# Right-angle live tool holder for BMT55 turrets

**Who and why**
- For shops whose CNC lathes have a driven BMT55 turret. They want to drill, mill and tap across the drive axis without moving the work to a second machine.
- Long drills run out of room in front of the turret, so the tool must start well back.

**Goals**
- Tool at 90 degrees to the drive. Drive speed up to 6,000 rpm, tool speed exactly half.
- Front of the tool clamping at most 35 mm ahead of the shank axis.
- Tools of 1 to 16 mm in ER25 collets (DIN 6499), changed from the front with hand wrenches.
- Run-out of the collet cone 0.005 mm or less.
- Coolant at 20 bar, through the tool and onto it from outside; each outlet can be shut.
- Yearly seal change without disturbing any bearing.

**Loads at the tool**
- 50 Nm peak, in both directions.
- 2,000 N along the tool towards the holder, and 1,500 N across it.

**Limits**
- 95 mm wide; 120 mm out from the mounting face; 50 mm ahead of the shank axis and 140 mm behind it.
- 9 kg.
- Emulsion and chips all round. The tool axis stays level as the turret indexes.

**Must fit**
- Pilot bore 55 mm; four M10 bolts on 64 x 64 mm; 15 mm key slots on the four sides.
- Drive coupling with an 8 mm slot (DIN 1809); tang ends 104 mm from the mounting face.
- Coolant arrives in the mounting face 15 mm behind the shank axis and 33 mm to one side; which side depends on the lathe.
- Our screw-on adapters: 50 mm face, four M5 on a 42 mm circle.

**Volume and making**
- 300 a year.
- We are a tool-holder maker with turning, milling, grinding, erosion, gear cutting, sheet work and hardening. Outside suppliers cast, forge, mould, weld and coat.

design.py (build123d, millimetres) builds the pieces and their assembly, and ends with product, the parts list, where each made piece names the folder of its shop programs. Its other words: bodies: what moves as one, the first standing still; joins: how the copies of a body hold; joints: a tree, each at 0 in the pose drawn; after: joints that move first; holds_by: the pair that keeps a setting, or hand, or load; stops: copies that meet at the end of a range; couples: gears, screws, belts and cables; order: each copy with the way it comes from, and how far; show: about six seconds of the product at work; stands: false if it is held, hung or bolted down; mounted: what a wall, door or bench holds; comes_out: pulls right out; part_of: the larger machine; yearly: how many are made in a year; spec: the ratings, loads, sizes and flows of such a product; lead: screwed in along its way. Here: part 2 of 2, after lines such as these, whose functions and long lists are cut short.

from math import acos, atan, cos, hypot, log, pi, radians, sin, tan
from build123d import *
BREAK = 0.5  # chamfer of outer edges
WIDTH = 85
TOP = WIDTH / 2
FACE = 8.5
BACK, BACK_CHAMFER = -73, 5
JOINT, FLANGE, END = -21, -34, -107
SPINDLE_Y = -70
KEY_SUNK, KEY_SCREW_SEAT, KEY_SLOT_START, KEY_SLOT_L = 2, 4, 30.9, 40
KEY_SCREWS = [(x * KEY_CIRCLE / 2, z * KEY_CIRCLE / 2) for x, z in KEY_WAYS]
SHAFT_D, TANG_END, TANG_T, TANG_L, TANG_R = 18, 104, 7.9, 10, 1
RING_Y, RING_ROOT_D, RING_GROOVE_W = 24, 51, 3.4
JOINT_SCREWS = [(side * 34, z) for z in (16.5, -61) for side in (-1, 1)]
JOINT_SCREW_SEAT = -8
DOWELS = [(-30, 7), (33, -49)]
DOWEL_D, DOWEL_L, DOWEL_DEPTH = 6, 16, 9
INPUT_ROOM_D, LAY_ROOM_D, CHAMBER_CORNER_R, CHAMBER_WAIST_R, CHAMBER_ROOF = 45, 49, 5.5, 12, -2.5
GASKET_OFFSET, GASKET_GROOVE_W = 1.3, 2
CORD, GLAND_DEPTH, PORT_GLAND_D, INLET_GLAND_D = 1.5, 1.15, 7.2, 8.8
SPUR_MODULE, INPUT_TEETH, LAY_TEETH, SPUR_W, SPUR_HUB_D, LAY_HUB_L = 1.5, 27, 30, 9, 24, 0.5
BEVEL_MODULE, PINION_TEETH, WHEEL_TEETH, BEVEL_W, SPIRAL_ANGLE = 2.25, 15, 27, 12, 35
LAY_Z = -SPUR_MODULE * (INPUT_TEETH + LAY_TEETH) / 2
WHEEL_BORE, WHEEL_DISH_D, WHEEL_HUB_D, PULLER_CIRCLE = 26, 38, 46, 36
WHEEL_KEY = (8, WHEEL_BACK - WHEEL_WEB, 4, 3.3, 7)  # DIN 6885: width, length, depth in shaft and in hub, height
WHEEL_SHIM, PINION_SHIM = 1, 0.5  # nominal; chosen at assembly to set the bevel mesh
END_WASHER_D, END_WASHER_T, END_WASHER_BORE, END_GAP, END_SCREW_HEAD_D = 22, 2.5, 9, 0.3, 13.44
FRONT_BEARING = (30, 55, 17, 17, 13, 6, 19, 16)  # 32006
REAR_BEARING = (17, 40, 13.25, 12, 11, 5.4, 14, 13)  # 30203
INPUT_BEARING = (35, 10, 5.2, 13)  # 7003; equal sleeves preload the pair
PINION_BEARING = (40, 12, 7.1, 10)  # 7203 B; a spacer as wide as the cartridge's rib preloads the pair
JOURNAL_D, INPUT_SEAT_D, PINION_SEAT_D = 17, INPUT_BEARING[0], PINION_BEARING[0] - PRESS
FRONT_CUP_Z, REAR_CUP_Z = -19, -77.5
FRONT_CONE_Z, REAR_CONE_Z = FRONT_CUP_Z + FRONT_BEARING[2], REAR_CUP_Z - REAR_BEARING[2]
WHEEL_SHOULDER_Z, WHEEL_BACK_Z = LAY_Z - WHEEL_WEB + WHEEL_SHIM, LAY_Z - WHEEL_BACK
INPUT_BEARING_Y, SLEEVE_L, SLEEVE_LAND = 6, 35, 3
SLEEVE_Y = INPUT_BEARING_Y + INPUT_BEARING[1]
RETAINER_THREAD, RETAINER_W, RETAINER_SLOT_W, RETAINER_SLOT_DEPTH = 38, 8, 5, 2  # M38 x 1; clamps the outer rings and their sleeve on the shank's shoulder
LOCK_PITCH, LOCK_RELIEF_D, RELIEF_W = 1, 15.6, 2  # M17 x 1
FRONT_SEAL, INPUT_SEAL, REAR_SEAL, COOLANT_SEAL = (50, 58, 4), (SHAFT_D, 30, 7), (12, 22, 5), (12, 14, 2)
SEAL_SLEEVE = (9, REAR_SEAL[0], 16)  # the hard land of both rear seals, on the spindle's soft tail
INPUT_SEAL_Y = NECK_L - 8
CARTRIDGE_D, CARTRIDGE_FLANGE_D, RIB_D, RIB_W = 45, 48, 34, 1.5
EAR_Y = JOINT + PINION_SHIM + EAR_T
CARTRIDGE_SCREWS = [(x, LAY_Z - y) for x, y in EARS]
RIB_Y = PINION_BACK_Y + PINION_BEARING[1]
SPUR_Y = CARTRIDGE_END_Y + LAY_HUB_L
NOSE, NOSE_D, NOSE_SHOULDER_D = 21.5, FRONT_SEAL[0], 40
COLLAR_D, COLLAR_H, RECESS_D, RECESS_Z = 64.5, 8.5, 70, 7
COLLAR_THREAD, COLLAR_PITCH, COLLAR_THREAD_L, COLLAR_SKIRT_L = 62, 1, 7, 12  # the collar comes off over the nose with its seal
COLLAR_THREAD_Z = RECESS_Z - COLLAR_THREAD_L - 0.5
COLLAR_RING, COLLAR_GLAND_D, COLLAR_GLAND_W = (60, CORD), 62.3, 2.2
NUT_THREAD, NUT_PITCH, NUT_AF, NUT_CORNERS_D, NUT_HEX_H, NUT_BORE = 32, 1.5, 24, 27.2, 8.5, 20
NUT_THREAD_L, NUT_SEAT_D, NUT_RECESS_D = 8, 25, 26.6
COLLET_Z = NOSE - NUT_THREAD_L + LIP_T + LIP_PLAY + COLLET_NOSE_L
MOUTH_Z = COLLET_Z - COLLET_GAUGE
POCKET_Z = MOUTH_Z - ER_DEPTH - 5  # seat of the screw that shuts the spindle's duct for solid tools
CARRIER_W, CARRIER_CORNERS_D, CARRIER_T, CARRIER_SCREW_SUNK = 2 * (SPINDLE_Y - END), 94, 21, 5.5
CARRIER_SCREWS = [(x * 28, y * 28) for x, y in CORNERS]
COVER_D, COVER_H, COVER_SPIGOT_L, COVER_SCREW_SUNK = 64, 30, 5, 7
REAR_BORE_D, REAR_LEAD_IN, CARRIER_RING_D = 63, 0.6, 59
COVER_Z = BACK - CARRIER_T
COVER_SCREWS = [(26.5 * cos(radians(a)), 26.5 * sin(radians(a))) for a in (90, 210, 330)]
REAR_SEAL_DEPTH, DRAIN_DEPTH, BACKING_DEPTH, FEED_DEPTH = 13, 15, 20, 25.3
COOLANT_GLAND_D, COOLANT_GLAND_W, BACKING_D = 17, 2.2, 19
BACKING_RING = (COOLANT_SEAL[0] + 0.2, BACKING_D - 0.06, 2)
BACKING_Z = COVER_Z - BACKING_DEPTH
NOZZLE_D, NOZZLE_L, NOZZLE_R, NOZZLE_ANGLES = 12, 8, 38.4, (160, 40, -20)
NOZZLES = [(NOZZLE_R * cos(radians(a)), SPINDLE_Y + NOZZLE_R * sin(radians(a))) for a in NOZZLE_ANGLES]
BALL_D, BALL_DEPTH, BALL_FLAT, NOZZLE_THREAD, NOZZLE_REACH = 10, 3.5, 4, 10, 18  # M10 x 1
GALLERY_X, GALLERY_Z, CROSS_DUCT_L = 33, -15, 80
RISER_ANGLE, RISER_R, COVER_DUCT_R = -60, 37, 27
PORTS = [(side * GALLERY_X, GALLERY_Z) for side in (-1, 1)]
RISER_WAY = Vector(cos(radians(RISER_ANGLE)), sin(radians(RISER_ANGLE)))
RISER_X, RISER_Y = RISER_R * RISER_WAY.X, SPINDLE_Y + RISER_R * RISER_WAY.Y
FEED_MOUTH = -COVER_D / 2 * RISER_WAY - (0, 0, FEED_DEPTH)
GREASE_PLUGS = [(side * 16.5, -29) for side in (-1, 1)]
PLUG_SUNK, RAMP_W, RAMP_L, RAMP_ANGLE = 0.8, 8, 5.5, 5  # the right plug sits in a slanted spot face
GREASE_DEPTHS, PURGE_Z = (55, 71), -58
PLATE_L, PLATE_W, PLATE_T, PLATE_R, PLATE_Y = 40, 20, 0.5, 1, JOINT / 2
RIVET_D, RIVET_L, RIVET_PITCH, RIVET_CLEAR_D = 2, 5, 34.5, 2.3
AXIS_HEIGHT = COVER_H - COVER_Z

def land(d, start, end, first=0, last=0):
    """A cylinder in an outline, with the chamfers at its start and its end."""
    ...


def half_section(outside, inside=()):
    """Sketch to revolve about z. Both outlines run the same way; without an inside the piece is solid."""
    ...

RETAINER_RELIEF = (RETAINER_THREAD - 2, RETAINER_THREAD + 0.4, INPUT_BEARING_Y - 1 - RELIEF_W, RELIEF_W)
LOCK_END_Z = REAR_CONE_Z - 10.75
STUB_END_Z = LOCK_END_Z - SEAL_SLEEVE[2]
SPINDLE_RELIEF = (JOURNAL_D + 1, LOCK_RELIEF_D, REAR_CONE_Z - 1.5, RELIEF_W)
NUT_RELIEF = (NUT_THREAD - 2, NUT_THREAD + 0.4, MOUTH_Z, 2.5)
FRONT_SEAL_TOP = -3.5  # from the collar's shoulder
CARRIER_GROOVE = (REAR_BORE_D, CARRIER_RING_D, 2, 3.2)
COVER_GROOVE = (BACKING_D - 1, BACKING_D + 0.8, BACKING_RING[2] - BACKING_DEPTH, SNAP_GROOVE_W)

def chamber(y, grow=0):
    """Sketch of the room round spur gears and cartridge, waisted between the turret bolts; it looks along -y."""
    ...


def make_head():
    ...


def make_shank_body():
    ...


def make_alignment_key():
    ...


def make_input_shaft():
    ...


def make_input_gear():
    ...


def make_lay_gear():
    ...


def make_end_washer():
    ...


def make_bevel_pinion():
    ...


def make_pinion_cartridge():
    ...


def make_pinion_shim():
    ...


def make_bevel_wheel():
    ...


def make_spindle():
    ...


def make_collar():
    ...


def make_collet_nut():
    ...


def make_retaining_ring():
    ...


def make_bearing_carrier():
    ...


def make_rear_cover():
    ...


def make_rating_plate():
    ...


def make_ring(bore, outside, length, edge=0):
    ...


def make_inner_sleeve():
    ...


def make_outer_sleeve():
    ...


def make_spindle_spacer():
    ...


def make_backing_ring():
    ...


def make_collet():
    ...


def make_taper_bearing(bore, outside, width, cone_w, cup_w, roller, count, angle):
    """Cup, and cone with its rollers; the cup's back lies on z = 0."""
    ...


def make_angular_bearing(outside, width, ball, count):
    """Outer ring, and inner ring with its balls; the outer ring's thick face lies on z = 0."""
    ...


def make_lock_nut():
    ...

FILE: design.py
def make_shaft_seal(d, outside, width):
    """The air side, with the dust lip, lies on z = 0."""
    case = [(0.93, 0), (1, 0.1), (1, 0.9), (0.93, 1), (0.72, 1), (0.72, 0.28)]
    lip = [(0.3, 0.28), (0.25, 0.42), (0.4, 0.6), (0.36, 0.95), (0.23, 0.95), (0, 0.72), (0.2, 0.28), (0.2, 0.18), (0, 0.1), (0, 0.04), (0.22, 0)]
    with BuildPart() as seal:
        with BuildSketch(Plane.XZ):
            Polygon(*[((d + a * (outside - d)) / 2, b * width) for a, b in case + lip], align=None)
        revolve(axis=Axis.Z)
    return seal.part


def make_o_ring(bore, cord):
    with BuildPart() as ring:
        Torus((bore + cord) / 2, cord / 2)
    return ring.part


def make_joint_o_ring():
    path = chamber(0, GASKET_OFFSET).wire()
    with BuildPart() as ring:
        with BuildSketch(Plane(path @ 0, z_dir=path % 0)):
            Circle(CORD / 2)
        sweep(path=path)
    return ring.part


def make_snap_ring():
    with BuildPart() as ring:
        revolve(half_section(land(COVER_GROOVE[1], 0, 1), land(COVER_GROOVE[1] - 3.5, 0, 1)), Axis.Z, 330)
    return ring.part


def make_wheel_key():
    with BuildPart() as key:
        Box(WHEEL_KEY[4], WHEEL_KEY[0], WHEEL_KEY[1], align=(Align.MIN, Align.CENTER, Align.MIN))
        chamfer(key.edges().filter_by(Axis.Z), 0.3)
    return key.part


def make_dowel():
    with BuildPart() as dowel:
        revolve(half_section([(DOWEL_D - 2.4 * tan(radians(15)), 0), *land(DOWEL_D, 1.2, DOWEL_L)]), Axis.Z)
        fillet(dowel.edges().filter_by(GeomType.CIRCLE).sort_by(Axis.Z)[-1], 0.08 * DOWEL_D)
    return dowel.part


def make_cap_screw(d, length, head_d, socket):
    with BuildPart() as screw:
        revolve(half_section([*land(d, -length, 0, d / 10), *land(head_d, 0, d, 0, d / 10)]), Axis.Z)
        with BuildSketch(Plane.XY.offset(d)):
            RegularPolygon(socket / 2, 6, major_radius=False)
        extrude(amount=-0.55 * d, mode=Mode.SUBTRACT)
    return screw.part


def make_end_screw():
    with BuildPart() as screw:
        revolve(half_section([*land(6, -12, (6 - END_SCREW_HEAD_D) / 2, 0.6), (END_SCREW_HEAD_D, 0)]), Axis.Z)
        with BuildSketch():
            RegularPolygon(4 / 2, 6, major_radius=False)
        extrude(amount=-2.2, mode=Mode.SUBTRACT)
    return screw.part


def make_stop_screw():
    with BuildPart() as screw:
        with BuildSketch(Plane.XZ):
            with BuildLine():
                RadiusArc((2.5, 3.3), (5.25, 0.5), 5.6)
                Polyline((5.25, 0.5), (5.25, 0), (3, 0), (3, -7.4), (2.4, -8), (0, -8), (0, 3.3), (2.5, 3.3))
            make_face()
        revolve(axis=Axis.Z)
        with BuildSketch(Plane.XY.offset(3.3)):
            RegularPolygon(4 / 2, 6, major_radius=False)
        extrude(amount=-2.1, mode=Mode.SUBTRACT)
    return screw.part


def make_plug():
    with BuildPart() as plug:
        revolve(half_section(land(5, -5, 0, 0.6, 0.3)), Axis.Z)
        with BuildSketch():
            RegularPolygon(2.5 / 2, 6, major_radius=False)
        extrude(amount=-2, mode=Mode.SUBTRACT)
    return plug.part


def make_rivet():
    with BuildPart() as rivet:
        with BuildSketch(Plane.XZ):
            with BuildLine():
                TangentArc((0, 1.2), (1.75, 0), tangent=(1, 0))
                Polyline((1.75, 0), (RIVET_D / 2, 0), (RIVET_D / 2, -RIVET_L), (0, -RIVET_L), (0, 1.2))
            make_face()
        revolve(axis=Axis.Z)
    return rivet.part


def make_nozzle_body():
    with BuildPart() as body:
        revolve(half_section([*land(NOZZLE_THREAD, -NOZZLE_REACH, -NOZZLE_L, BREAK), *land(NOZZLE_D - 0.1, -NOZZLE_L, 0, 0, 0.2)]), Axis.Z)
        Hole(7 / 2, BALL_D)
        with BuildSketch():  # the passage is the key's socket, reached through the ball
            RegularPolygon(2.5 / 2, 6, major_radius=False)
        extrude(amount=-NOZZLE_REACH, mode=Mode.SUBTRACT)
        with Locations((0, 0, -BALL_DEPTH)):
            Sphere(BALL_D / 2, mode=Mode.SUBTRACT)
    return body.part


def make_nozzle_ball():
    with BuildPart() as ball:
        Sphere(BALL_D / 2)
        Cylinder(BALL_D, 2 * BALL_FLAT, mode=Mode.INTERSECT)
        Hole(4 / 2)
    return ball.part


def make_nozzle_screw():
    with BuildPart() as screw:
        revolve(half_section([*land(4, -5, 0, 0.4), *land(7, 0, 2.6, 0, 0.3)]), Axis.Z)
        with Locations((0, 0, 2.6)):
            Box(8, 1.2, 2.4, mode=Mode.SUBTRACT)
    return screw.part


def spot(x, y, z):
    return [x, y, z + AXIS_HEIGHT]


def upright(x, y, z, turn=0, way=1):
    """Places a piece with its axis along +z or -z."""
    return Plane(spot(x, y, z), (cos(radians(turn)), sin(radians(turn)), 0), (0, 0, way)).location


def lying(x, y, z, way=1, across=(1, 0, 0)):
    """Places a piece with its axis along +y or -y."""
    return Plane(spot(x, y, z), across, (0, way, 0)).location


SPINDLE_TURN = 90 - 3.5 * 360 / WHEEL_TEETH  # a tooth of the wheel stands in the pinion's gap


def on_spindle(z, way=1, turn=0):
    return upright(0, SPINDLE_Y, z, SPINDLE_TURN + turn, way)


def on_input(y, way=1):
    return lying(0, y, 0, way)


def on_lay(y, way=1):
    return lying(0, y, LAY_Z, way, (0, 0, -1))


if __name__ == "__main__":
    front_cup, front_cone = make_taper_bearing(*FRONT_BEARING)
    rear_cup, rear_cone = make_taper_bearing(*REAR_BEARING)
    input_outer, input_inner = make_angular_bearing(*INPUT_BEARING)
    pinion_outer, pinion_inner = make_angular_bearing(*PINION_BEARING)
    plug, port_ring = make_plug(), make_o_ring(4, CORD)
    key_places = [lying(x, -KEY_SUNK, z, across=(x, 0, z)) for x, z in KEY_SCREWS]
    input_places = [on_input(SLEEVE_Y, -1), on_input(SLEEVE_Y + SLEEVE_L)]
    pinion_places = [on_lay(RIB_Y, -1), on_lay(RIB_Y + RIB_W)]
    spur_places = [lying(0, SPUR_Y, 0, across=(0, 0, 1)), on_lay(SPUR_Y + SPUR_W, -1)]
    assembly = Compound(children=[
        upright(0, 0, 0) * make_head(),  # Head-1
        upright(0, 0, 0) * make_shank_body(),  # Shank body-1
        *[lying(x, JOINT_SCREW_SEAT, z) * make_cap_screw(6, 20, 10, 5) for x, z in JOINT_SCREWS],  # Joint screw
        *[lying(x, JOINT - DOWEL_L / 2, z) * make_dowel() for x, z in DOWELS],  # Dowel
        upright(0, JOINT - GLAND_DEPTH / 2, 0) * make_joint_o_ring(),  # Joint O-ring-1
        *[place * make_alignment_key() for place in key_places],  # Alignment key
        *[place * Pos(Z=KEY_SCREW_SEAT) * make_cap_screw(4, 10, 7, 3) for place in key_places],  # Key screw
        on_input(RING_Y) * make_o_ring(RING_ROOT_D, 2.5),  # Pilot O-ring-1
        upright(0, PLATE_Y, TOP) * make_rating_plate(),  # Rating plate-1
        *[upright(side * RIVET_PITCH / 2, PLATE_Y, TOP + PLATE_T) * make_rivet() for side in (-1, 1)],  # Drive rivet

        on_input(0) * make_input_shaft(),  # Input shaft-1
        *[place * input_outer for place in input_places],  # Input bearing outer ring
        *[place * input_inner for place in input_places],  # Input bearing inner ring
        on_input(SLEEVE_Y) * make_inner_sleeve(),  # Inner sleeve-1
        on_input(SLEEVE_Y) * make_outer_sleeve(),  # Outer sleeve-1
        on_input(INPUT_BEARING_Y, -1) * make_retaining_ring(),  # Retaining ring-1
        on_input(INPUT_SEAL_Y + INPUT_SEAL[2], -1) * make_shaft_seal(*INPUT_SEAL),  # Input seal-1
        spur_places[0] * make_input_gear(),  # Input gear-1
        spur_places[1] * make_lay_gear(),  # Lay gear-1
        *[place * Rot(X=180) * make_end_washer() for place in spur_places],  # End washer
        *[place * Rot(X=180) * make_end_screw() for place in spur_places],  # End screw

        on_lay(SPINDLE_Y) * make_bevel_pinion(),  # Bevel pinion-1
        *[place * pinion_outer for place in pinion_places],  # Pinion bearing outer ring
        *[place * pinion_inner for place in pinion_places],  # Pinion bearing inner ring
        on_lay(RIB_Y) * make_ring(17.1, 24, RIB_W),  # Preload shim-1
        lying(0, 0, LAY_Z) * make_pinion_cartridge(),  # Pinion cartridge-1
        lying(0, JOINT, LAY_Z) * make_pinion_shim(),  # Pinion shim-1
        *[lying(x, EAR_Y, z) * make_cap_screw(4, 10, 7, 3) for x, z in CARTRIDGE_SCREWS],  # Cartridge screw

        on_spindle(0) * make_spindle(),  # Spindle-1
        on_spindle(FRONT_CUP_Z) * front_cup,  # Front bearing cup-1
        on_spindle(FRONT_CUP_Z) * front_cone,  # Front bearing cone-1
        upright(0, SPINDLE_Y, RECESS_Z) * make_collar(),  # Collar-1
        on_spindle(RECESS_Z - COLLAR_GLAND_W / 2) * make_o_ring(*COLLAR_RING),  # Collar O-ring-1
        on_spindle(RECESS_Z + FRONT_SEAL_TOP, -1) * make_shaft_seal(*FRONT_SEAL),  # Front seal-1
        on_spindle(NOSE, turn=45) * make_collet_nut(),  # Collet nut-1
        on_spindle(COLLET_Z) * make_collet(),  # Collet-1
        on_spindle(POCKET_Z) * make_ring(6.2, 10, 1),  # Sealing ring-1
        on_spindle(POCKET_Z + 1) * make_stop_screw(),  # Coolant stop screw-1
        on_spindle(WHEEL_SHOULDER_Z, -1) * make_ring(26.1, 37, WHEEL_SHIM),  # Wheel shim-1
        on_spindle(WHEEL_BACK_Z) * Pos(X=WHEEL_BORE / 2 - WHEEL_KEY[2]) * make_wheel_key(),  # Wheel key-1
        on_spindle(LAY_Z, -1) * make_bevel_wheel(),  # Bevel wheel-1
        on_spindle(WHEEL_BACK_Z, -1) * make_spindle_spacer(),  # Spindle spacer-1
        on_spindle(REAR_CUP_Z, -1) * rear_cup,  # Gear bearing cup-1
        on_spindle(REAR_CUP_Z, -1) * rear_cone,  # Gear bearing cone-1
        on_spindle(REAR_CONE_Z, -1) * make_lock_nut(),  # Lock nut-1
        on_spindle(STUB_END_Z) * make_ring(*SEAL_SLEEVE, BREAK),  # Seal sleeve-1

        upright(0, SPINDLE_Y, BACK) * make_bearing_carrier(),  # Bearing carrier-1
        on_spindle(BACK + CARRIER_GROOVE[2] + CARRIER_GROOVE[3] / 2) * make_o_ring(CARRIER_RING_D, 2.5),  # Carrier O-ring-1
        *[upright(x, SPINDLE_Y + y, COVER_Z + CARRIER_SCREW_SUNK, way=-1) * make_cap_screw(5, 25, 8.5, 4) for x, y in CARRIER_SCREWS],  # Carrier screw
        upright(0, SPINDLE_Y, COVER_Z) * make_rear_cover(),  # Rear cover-1
        on_spindle(COVER_Z + GLAND_DEPTH / 2) * make_o_ring(REAR_BEARING[1], CORD),  # Cover O-ring-1
        on_spindle(COVER_Z - REAR_SEAL_DEPTH) * make_shaft_seal(*REAR_SEAL),  # Rear seal-1
        on_spindle(BACKING_Z, -1) * make_ring(*COOLANT_SEAL),  # Coolant slide ring-1
        on_spindle(BACKING_Z - COOLANT_GLAND_W / 2) * make_o_ring(COOLANT_SEAL[1], 1.8),  # Coolant O-ring-1
        on_spindle(BACKING_Z) * make_backing_ring(),  # Backing ring-1
        on_spindle(BACKING_Z + BACKING_RING[2]) * make_snap_ring(),  # Snap ring-1
        *[upright(x, SPINDLE_Y + y, COVER_Z - COVER_H + COVER_SCREW_SUNK, way=-1) * make_cap_screw(4, 30, 7, 3) for x, y in COVER_SCREWS],  # Cover screw

        *[lying(x, CORD / 2 - GLAND_DEPTH, z) * make_o_ring(6, CORD) for x, z in PORTS],  # Inlet O-ring
        *[lying(x, JOINT + GLAND_DEPTH / 2, z) * port_ring for x, z in PORTS],  # Port O-ring
        *[upright(0, SPINDLE_Y, z - GLAND_DEPTH / 2) * Pos(r * RISER_WAY) * port_ring for r, z in [(RISER_R, BACK), (COVER_DUCT_R, COVER_Z)]],  # Port O-ring
        *[upright(x, y, TOP - PLUG_SUNK) * plug for x, y in GREASE_PLUGS],  # Plug
        upright(TOP - BREAK, RISER_Y, GALLERY_Z) * Rot(Y=90) * plug,  # Plug-3
        upright(0, SPINDLE_Y, COVER_Z) * Plane(FEED_MOUTH + BREAK * RISER_WAY, z_dir=-RISER_WAY).location * plug,  # Plug-4
        lying(-GALLERY_X, -GLAND_DEPTH - BREAK, GALLERY_Z) * plug,  # Plug-5
        upright(BREAK - TOP, SPINDLE_Y, PURGE_Z) * Rot(Y=-90) * plug,  # Plug-6
        *[upright(x, y, FACE) * make_nozzle_body() for x, y in NOZZLES],  # Nozzle body
        *[upright(x, y, FACE - BALL_DEPTH) * make_nozzle_ball() for x, y in NOZZLES],  # Nozzle ball
        *[upright(x, y, FACE - BALL_DEPTH + BALL_FLAT, turn) * make_nozzle_screw() for (x, y), turn in zip(NOZZLES, (105, 10, -10))],  # Nozzle screw
    ])


def made(folder, material, finish):
    return {"folder": folder, "material": material, "finish": finish}


def bought(name, material, finish, **more):
    return {"bought": name, "material": material, "finish": finish, **more}


def thread(male, d, pitch, start, end):
    return {"male": male, "d": d, "pitch": pitch, "from": start, "to": end}


def copies(name, count):
    return [f"{name}-{n + 1}" for n in range(count)]


def put(names, way, travel):
    return {"put": [names] if isinstance(names, str) else names, "from": way, "travel": travel}


ALLOY, CASE, BEARING = "alloy steel 42CrMo4", "case-hardening steel 16MnCr5", "bearing steel 100Cr6"
BLACK, GROUND = "blackened steel", "ground steel"
FKM = ("rubber FKM", "black rubber")
NOZZLE = "screw-in ball coolant nozzle M10 x 1, head 12, ball tapped M4"
UP, DOWN, SHANK_SIDE, HEAD_SIDE, RIGHT, LEFT = [0, 0, 1], [0, 0, -1], [0, 1, 0], [0, -1, 0], [1, 0, 0], [-1, 0, 0]
INLET = spot(GALLERY_X, -1, GALLERY_Z)
SCREW_OUT, STOP_OUT, NUT_OUT = 360 * 5 / 0.7, 360 * 8, 360 * NUT_THREAD_L / NUT_PITCH  # degrees that free a nozzle screw, the stop screw and the nut

# Fixing screws, retaining ring and collar are set with thread locker; plugs, nozzle bodies and the seal sleeve with sealant.
# Both gear rooms are filled to a third with synthetic gear grease.
product = {
    "name": "Right-angle driven tool holder BMT55, 2:1, ER25",
    "yearly": 300,
    "part_of": "CNC lathe turret",
    "stands": False,
    "mounted": ["Shank body-1"],  # the turret's four bolts clamp the head as well
    "pieces": {
        "Head": made("head", ALLOY, BLACK) | {"threads": [thread(False, COLLAR_THREAD, COLLAR_PITCH, [0, SPINDLE_Y, RECESS_Z - COLLAR_GLAND_W], [0, SPINDLE_Y, COLLAR_THREAD_Z])]},
        "Shank body": made("shank_body", ALLOY, BLACK) | {"threads": [thread(False, RETAINER_THREAD, LOCK_PITCH, [0, CHAMBER_ROOF, 0], [0, RETAINER_RELIEF[2], 0])]},
        "Alignment key": made("alignment_key", CASE, BLACK),
        "Rating plate": made("rating_plate", "aluminium 5052-H32", "aluminium"),
        "Input shaft": made("input_shaft", CASE, BLACK),
        "Inner sleeve": made("inner_sleeve", "steel C45", "steel"),
        "Outer sleeve": made("outer_sleeve", "steel C45", "steel"),
        "Retaining ring": made("retaining_ring", ALLOY, BLACK) | {"threads": [thread(True, RETAINER_THREAD, LOCK_PITCH, [0, 0, 2], [0, 0, RETAINER_W])]},
        "Input gear": made("input_gear", CASE, "steel"),
        "Lay gear": made("lay_gear", CASE, "steel"),
        "End washer": made("end_washer", ALLOY, "steel"),
        "Pinion cartridge": made("pinion_cartridge", ALLOY, "steel"),
        "Pinion shim": made("pinion_shim", "stainless spring steel 301", "stainless steel"),
        "Bevel pinion": made("bevel_pinion", CASE, "steel"),
        "Bevel wheel": made("bevel_wheel", CASE, "steel"),
        "Spindle": made("spindle", CASE, GROUND) | {"threads": [thread(False, NUT_THREAD, NUT_PITCH, [0, 0, NOSE], [0, 0, MOUTH_Z + NUT_RELIEF[3]]),
                                                                thread(True, JOURNAL_D, LOCK_PITCH, [0, 0, LOCK_END_Z], [0, 0, SPINDLE_RELIEF[2]])]},
        "Spindle spacer": made("spindle_spacer", "steel C45", "steel"),
        "Collar": made("collar", ALLOY, BLACK) | {"threads": [thread(True, COLLAR_THREAD, COLLAR_PITCH, [0, 0, -COLLAR_GLAND_W], [0, 0, -COLLAR_THREAD_L])]},
        "Collet nut": made("collet_nut", ALLOY, BLACK) | {"threads": [thread(True, NUT_THREAD, NUT_PITCH, [0, 0, 0], [0, 0, -NUT_THREAD_L])]},
        "Bearing carrier": made("bearing_carrier", ALLOY, BLACK),
        "Rear cover": made("rear_cover", ALLOY, BLACK),
        "Backing ring": made("backing_ring", "phosphor bronze", "bronze"),
        "Collet": bought("collet DIN 6499 ER25, 1/8 in", "spring steel", "steel"),
        "Front bearing cup": bought("taper roller bearing 32006, 30 x 55 x 17, P4", BEARING, GROUND, grams=56),
        "Front bearing cone": bought("taper roller bearing 32006, 30 x 55 x 17, P4", BEARING, GROUND, grams=114),
        "Gear bearing cup": bought("taper roller bearing 30203, 17 x 40 x 13.25, P4", BEARING, GROUND, grams=25),
        "Gear bearing cone": bought("taper roller bearing 30203, 17 x 40 x 13.25, P4", BEARING, GROUND, grams=50),
        "Pinion bearing outer ring": bought("angular contact bearing 7203, 17 x 40 x 12, 40 deg, P5", BEARING, GROUND, grams=29),
        "Pinion bearing inner ring": bought("angular contact bearing 7203, 17 x 40 x 12, 40 deg, P5", BEARING, GROUND, grams=36),
        "Input bearing outer ring": bought("angular contact bearing 7003, 17 x 35 x 10, 15 deg, P4", BEARING, GROUND, grams=18),
        "Input bearing inner ring": bought("angular contact bearing 7003, 17 x 35 x 10, 15 deg, P4", BEARING, GROUND, grams=22),
        "Lock nut": bought("precision lock nut M17 x 1, 28 x 10, radial screws", ALLOY, BLACK, threads=[thread(False, JOURNAL_D, LOCK_PITCH, [0, 0, 0], [0, 0, 10])]),
        "Wheel key": bought("square-ended parallel key DIN6885 B 8 x 7 x 18, steel C45", "steel C45", "steel"),
        "Preload shim": bought("shim ring 17 x 24 x 1.5, steel, DIN 988", "steel", "steel"),
        "Wheel shim": bought("shim ring 26 x 37 x 1, steel, DIN 988", "steel", "steel"),
        "Front seal": bought("rotary shaft seal 50 x 58 x 4, type AS, FKM", *FKM),
        "Input seal": bought("rotary shaft seal 18 x 30 x 7, type AS, FKM", *FKM),
        "Rear seal": bought("rotary shaft seal 12 x 22 x 5, type AS, FKM", *FKM),
        "Seal sleeve": bought("hardened inner ring IR 9 x 12 x 16, plunge-ground", BEARING, GROUND),
        "Sealing ring": bought("flat sealing ring DIN 7603 6 x 10 x 1, copper, for M6", "copper", "copper"),
        "Coolant slide ring": bought("slide ring of a rotary pressure seal, 12 x 14 x 2, carbon-filled PTFE", "PTFE", "dark grey plastic", flexible=True),
        "Coolant O-ring": bought("ORING 14x1.8", *FKM),
        "Snap ring": bought("flat-wire snap ring (circlip) for a 19 mm bore, groove 19.8 x 1.1", "stainless spring steel 301", "stainless steel", flexible=True),
        "Pilot O-ring": bought("ORING 51x2.5", *FKM),
        "Carrier O-ring": bought("ORING 59x2.5", *FKM),
        "Collar O-ring": bought("ORING 60x1.5", *FKM),
        "Inlet O-ring": bought("ORING 6x1.5", *FKM),  # squeezed by the turret's face
        "Cover O-ring": bought("ORING 40x1.5", *FKM),
        "Port O-ring": bought("ORING 4x1.5", *FKM),
        "Joint O-ring": bought("FKM O-ring 82 x 1.5, laid in a groove round the gear room", *FKM),
        "Joint screw": {"bought": "ISO4762 M6x20", "finish": BLACK},
        "Carrier screw": {"bought": "ISO4762 M5x25", "finish": BLACK},
        "Cover screw": {"bought": "ISO4762 M4x30", "finish": BLACK},
        "Cartridge screw": {"bought": "ISO4762 M4x10", "finish": BLACK},
        "Key screw": {"bought": "ISO4762 M4x10", "finish": BLACK},
        "End screw": {"bought": "ISO10642 M6x12", "finish": BLACK},
        "Coolant stop screw": {"bought": "ISO7380 M6x8", "finish": "stainless steel"},
        "Plug": {"bought": "ISO4026 M5x5", "finish": BLACK},
        "Dowel": bought("hardened dowel pin 6 m6 x 16, steel, ISO 8734", "hardened steel, 60 HRC", GROUND),
        "Drive rivet": bought("grooved pin 2 x 5, round head, steel, ISO 8746", "mild steel", "zinc steel"),
        "Nozzle body": bought(NOZZLE, "stainless steel 303", BLACK, threads=[thread(True, NOZZLE_THREAD, 1, [0, 0, -NOZZLE_L], [0, 0, -NOZZLE_REACH])]),
        "Nozzle ball": bought(NOZZLE, "stainless steel 303", "stainless steel", threads=[thread(False, 4, 0.7, [0, 0, BALL_FLAT], [0, 0, -BALL_FLAT])]),
        "Nozzle screw": bought("slotted cheese head screw ISO 1207 M4 x 5, stainless", "stainless steel 304", "stainless steel", threads=[thread(True, 4, 0.7, [0, 0, 0], [0, 0, -5])]),
    },
    "bodies": {
        "housing": ["Head-1"],
        "input": ["Input shaft-1", *copies("Input bearing inner ring", 2), "Inner sleeve-1", "Input gear-1", "End washer-1", "End screw-1"],
        "lay shaft": ["Bevel pinion-1", *copies("Pinion bearing inner ring", 2), "Preload shim-1", "Lay gear-1", "End washer-2", "End screw-2"],
        "spindle": ["Spindle-1", "Front bearing cone-1", "Wheel shim-1", "Wheel key-1", "Bevel wheel-1", "Spindle spacer-1", "Gear bearing cone-1", "Lock nut-1",
                    "Seal sleeve-1"],
        "stop screw": ["Coolant stop screw-1", "Sealing ring-1"],
        "nut": ["Collet nut-1", "Collet-1"],  # the collet rises with the nut but does not turn with it
        **{f"ball {n}": [f"Nozzle ball-{n}"] for n in (1, 2, 3)},
        **{f"screw {n}": [f"Nozzle screw-{n}"] for n in (1, 2, 3)},
    },
    "joins": [
        # Shaft seals and grooved pins are sold oversize but drawn at their bores' size
        *[[name, seat, "press"] for seat, names in {
            "Head-1": ["Front bearing cup-1", *copies("Dowel", 2)],
            "Shank body-1": ["Input seal-1", *copies("Drive rivet", 2), *copies("Inlet O-ring", 2)],
            "Pinion cartridge-1": copies("Pinion bearing outer ring", 2),
            "Bearing carrier-1": ["Gear bearing cup-1"],
            "Collar-1": ["Front seal-1"],
            "Rear cover-1": ["Rear seal-1"],
            "Input shaft-1": [*copies("Input bearing inner ring", 2), "Input gear-1"],
            "Bevel pinion-1": [*copies("Pinion bearing inner ring", 2), "Lay gear-1"],
            "Spindle-1": ["Front bearing cone-1", "Bevel wheel-1", "Gear bearing cone-1", "Seal sleeve-1"],
        }.items() for name in names],
        ["Collet-1", "Collet nut-1", "snap"],  # the collet is tilted in under the off-centre lip
    ],

    "joints": [
        {"name": "drive", "type": "hinge", "on": "housing", "moves": "input", "at": spot(0, 0, 0), "axis": SHANK_SIDE},
        {"name": "lay shaft", "type": "hinge", "on": "housing", "moves": "lay shaft", "at": spot(0, RIB_Y, LAY_Z), "axis": SHANK_SIDE},
        {"name": "spindle", "type": "hinge", "on": "housing", "moves": "spindle", "at": spot(0, SPINDLE_Y, FRONT_CUP_Z), "axis": UP},
        # The collet is drawn rigid at its nominal bore; closing by 1 mm, it lets the nut go 4.4 mm past 0
        {"name": "unclamp", "type": "screw", "on": "spindle", "moves": "nut", "at": spot(0, SPINDLE_Y, NOSE), "axis": UP,
         "pitch": NUT_PITCH, "range": [0, NUT_OUT], "comes_out": True},
        {"name": "through coolant", "type": "screw", "on": "spindle", "moves": "stop screw", "at": spot(0, SPINDLE_Y, POCKET_Z), "axis": UP,
         "pitch": 1, "range": [0, STOP_OUT], "after": {"unclamp": NUT_OUT}, "comes_out": True},
        # A bare ball's jet reaches long tools; for short ones its M4 thread takes a pipe that the setter bends over the collar.
        *[{"name": f"aim {n}", "type": "ball", "on": "housing", "moves": f"ball {n}", "at": spot(x, y, FACE - BALL_DEPTH), "axis": UP, "range": [-35, 35],
           "after": {f"jet {n}": SCREW_OUT}, "holds_by": [f"Nozzle body-{n}", f"Nozzle ball-{n}"]} for n, (x, y) in enumerate(NOZZLES, 1)],
        *[{"name": f"jet {n}", "type": "screw", "on": f"ball {n}", "moves": f"screw {n}", "at": spot(x, y, FACE), "axis": UP,
           "pitch": 0.7, "range": [0, SCREW_OUT], "comes_out": True} for n, (x, y) in enumerate(NOZZLES, 1)],
    ],
    "stops": [
        {"joint": "unclamp", "at": 0, "between": ["Collet-1", "Spindle-1"]},
        *[{"joint": f"jet {n}", "at": 0, "between": [f"Nozzle screw-{n}", f"Nozzle ball-{n}"]} for n in (1, 2, 3)],
    ],
    "couples": [
        {"follows": "lay shaft", "drive": "drive", "ratio": -INPUT_TEETH / LAY_TEETH, "between": ["Lay gear-1", "Input gear-1"]},
        {"follows": "spindle", "drive": "lay shaft", "ratio": PINION_TEETH / WHEEL_TEETH, "between": ["Bevel wheel-1", "Bevel pinion-1"]},
    ],
    "order": [
        {"put": ["Head-1"]},
        put("Plug-3", RIGHT, 10),
        *[put([f"Nozzle body-{n}", f"Nozzle ball-{n}"], UP, 55) for n in (1, 2, 3)],
        put("Front bearing cup-1", UP, 65),
        {"group": "spindle", "steps": [
            {"put": ["Spindle-1"]},
            put("Front bearing cone-1", DOWN, 125),
            put("Seal sleeve-1", DOWN, 20),
            put("Wheel shim-1", DOWN, 75),
            put("Wheel key-1", [cos(radians(SPINDLE_TURN)), sin(radians(SPINDLE_TURN)), 0], 35)]},
        put("@spindle", UP, 170),
        put("Bevel wheel-1", DOWN, 75),
        put("Spindle spacer-1", DOWN, 50),
        {"group": "carrier", "steps": [
            {"put": ["Bearing carrier-1"]},
            put("Gear bearing cup-1", DOWN, 20),
            put("Carrier O-ring-1", UP, 15),
            put("Port O-ring-3", UP, 15)]},
        put("@carrier", DOWN, 60),
        put(copies("Carrier screw", 4), DOWN, 60),
        put("Gear bearing cone-1", DOWN, 45),
        put("Lock nut-1", DOWN, 30),
        {"group": "cartridge", "steps": [
            {"put": ["Pinion cartridge-1"]},
            put(["Pinion bearing outer ring-1", "Pinion bearing inner ring-1"], HEAD_SIDE, 20),
            put("Bevel pinion-1", HEAD_SIDE, 40),
            put("Preload shim-1", SHANK_SIDE, 30),
            put(["Pinion bearing outer ring-2", "Pinion bearing inner ring-2"], SHANK_SIDE, 30),
            *[put(name, SHANK_SIDE, 20) for name in ("Lay gear-1", "End washer-2", "End screw-2")],
            put("Pinion shim-1", HEAD_SIDE, 40)]},
        put("@cartridge", SHANK_SIDE, 40) | {"lead": 150, "at": spot(0, JOINT, LAY_Z)},  # the spiral teeth turn into mesh
        put(copies("Cartridge screw", 3), SHANK_SIDE, 30),
        {"group": "collar", "steps": [{"put": ["Collar-1"]}, put(["Front seal-1", "Collar O-ring-1"], DOWN, 15)]},
        put("@collar", UP, 55),  # screwed in; a fitting sleeve leads the seal over the notches
        {"group": "cover", "steps": [
            {"put": ["Rear cover-1"]},
            put("Plug-4", list(-RISER_WAY), 10),
            *[put(name, UP, 30) for name in ("Coolant O-ring-1", "Coolant slide ring-1", "Backing ring-1", "Snap ring-1")],
            put(["Rear seal-1", "Cover O-ring-1", "Port O-ring-4"], UP, 25)]},
        put("@cover", DOWN, 35),
        put(copies("Cover screw", 3), DOWN, 50),
        {"group": "shank", "steps": [
            {"put": ["Shank body-1"]},
            {"group": "input", "steps": [
                {"put": ["Input shaft-1"]},
                put(["Input bearing outer ring-2", "Input bearing inner ring-2"], HEAD_SIDE, 100),
                put("Inner sleeve-1", HEAD_SIDE, 90),
                put("Outer sleeve-1", HEAD_SIDE, 90),
                put(["Input bearing outer ring-1", "Input bearing inner ring-1"], HEAD_SIDE, 40)]},
            put("@input", HEAD_SIDE, 130),
            *[put(name, HEAD_SIDE, 35) for name in ("Retaining ring-1", "Input gear-1", "End washer-1", "End screw-1")],
            put("Input seal-1", SHANK_SIDE, 45),
            put(copies("Port O-ring", 2), HEAD_SIDE, 20)]},
        put(["Joint O-ring-1", *copies("Dowel", 2)], SHANK_SIDE, 30),
        put("@shank", SHANK_SIDE, 35),
        put([*copies("Joint screw", 4), "Plug-5"], SHANK_SIDE, 140),
        put(copies("Alignment key", 3), SHANK_SIDE, 110),
        put(copies("Key screw", 3), SHANK_SIDE, 115),
        put(["Pilot O-ring-1", *copies("Inlet O-ring", 2)], SHANK_SIDE, 110),
        put([*copies("Plug", 2), *copies("Nozzle screw", 3), "Rating plate-1"], UP, 45),
        put(copies("Drive rivet", 2), UP, 10),
        put("Plug-6", LEFT, 10),
        *[put(name, UP, 80) for name in ("Sealing ring-1", "Coolant stop screw-1")],
        {"group": "collet", "steps": [{"put": ["Collet nut-1"]}, put("Collet-1", DOWN, 15)]},
        put("@collet", UP, 60),
    ],
    "show": [
        {"move": {"unclamp": 1440}, "seconds": 1.2},
        {"move": {"unclamp": 0}, "seconds": 1.2},
        {"move": {"drive": 1440}, "seconds": 4, "steady": True},
    ],
    "spec": {
        "size": [WIDTH, TANG_END - END, None],
        "grams": 7700,
        "mates": [["Spindle-1", "ER25 chuck"], ["Collet-1", "ER25 collet"], ["Shank body-1", "BMT55 holder"]],
        "work": [{"drive": "drive", "by": "motor", "out": "spindle", "travel": 180, "newtons": 50000, "rated": 28000}],
        "loads": [{"joint": "spindle", "newton_metres": 50},
                  {"on": "Spindle-1", "newtons": 2000, "way": DOWN, "at": spot(0, SPINDLE_Y, NOSE)},
                  {"on": "Spindle-1", "newtons": 1500, "way": RIGHT, "at": spot(0, SPINDLE_Y, NOSE)}],
        "flows": [{"of": "coolant emulsion", "bar": 20, "in": INLET, "out": spot(0, SPINDLE_Y, COLLET_Z - 1),
                   "open": {"through coolant": STOP_OUT}, "shut": {"through coolant": 0}, "bore": 3},
                  *[{"of": "coolant emulsion", "bar": 20, "in": INLET, "out": spot(x, y, FACE), "open": {f"jet {n}": SCREW_OUT}, "bore": 2.4} for n, (x, y) in enumerate(NOZZLES, 1)]],
    },
}
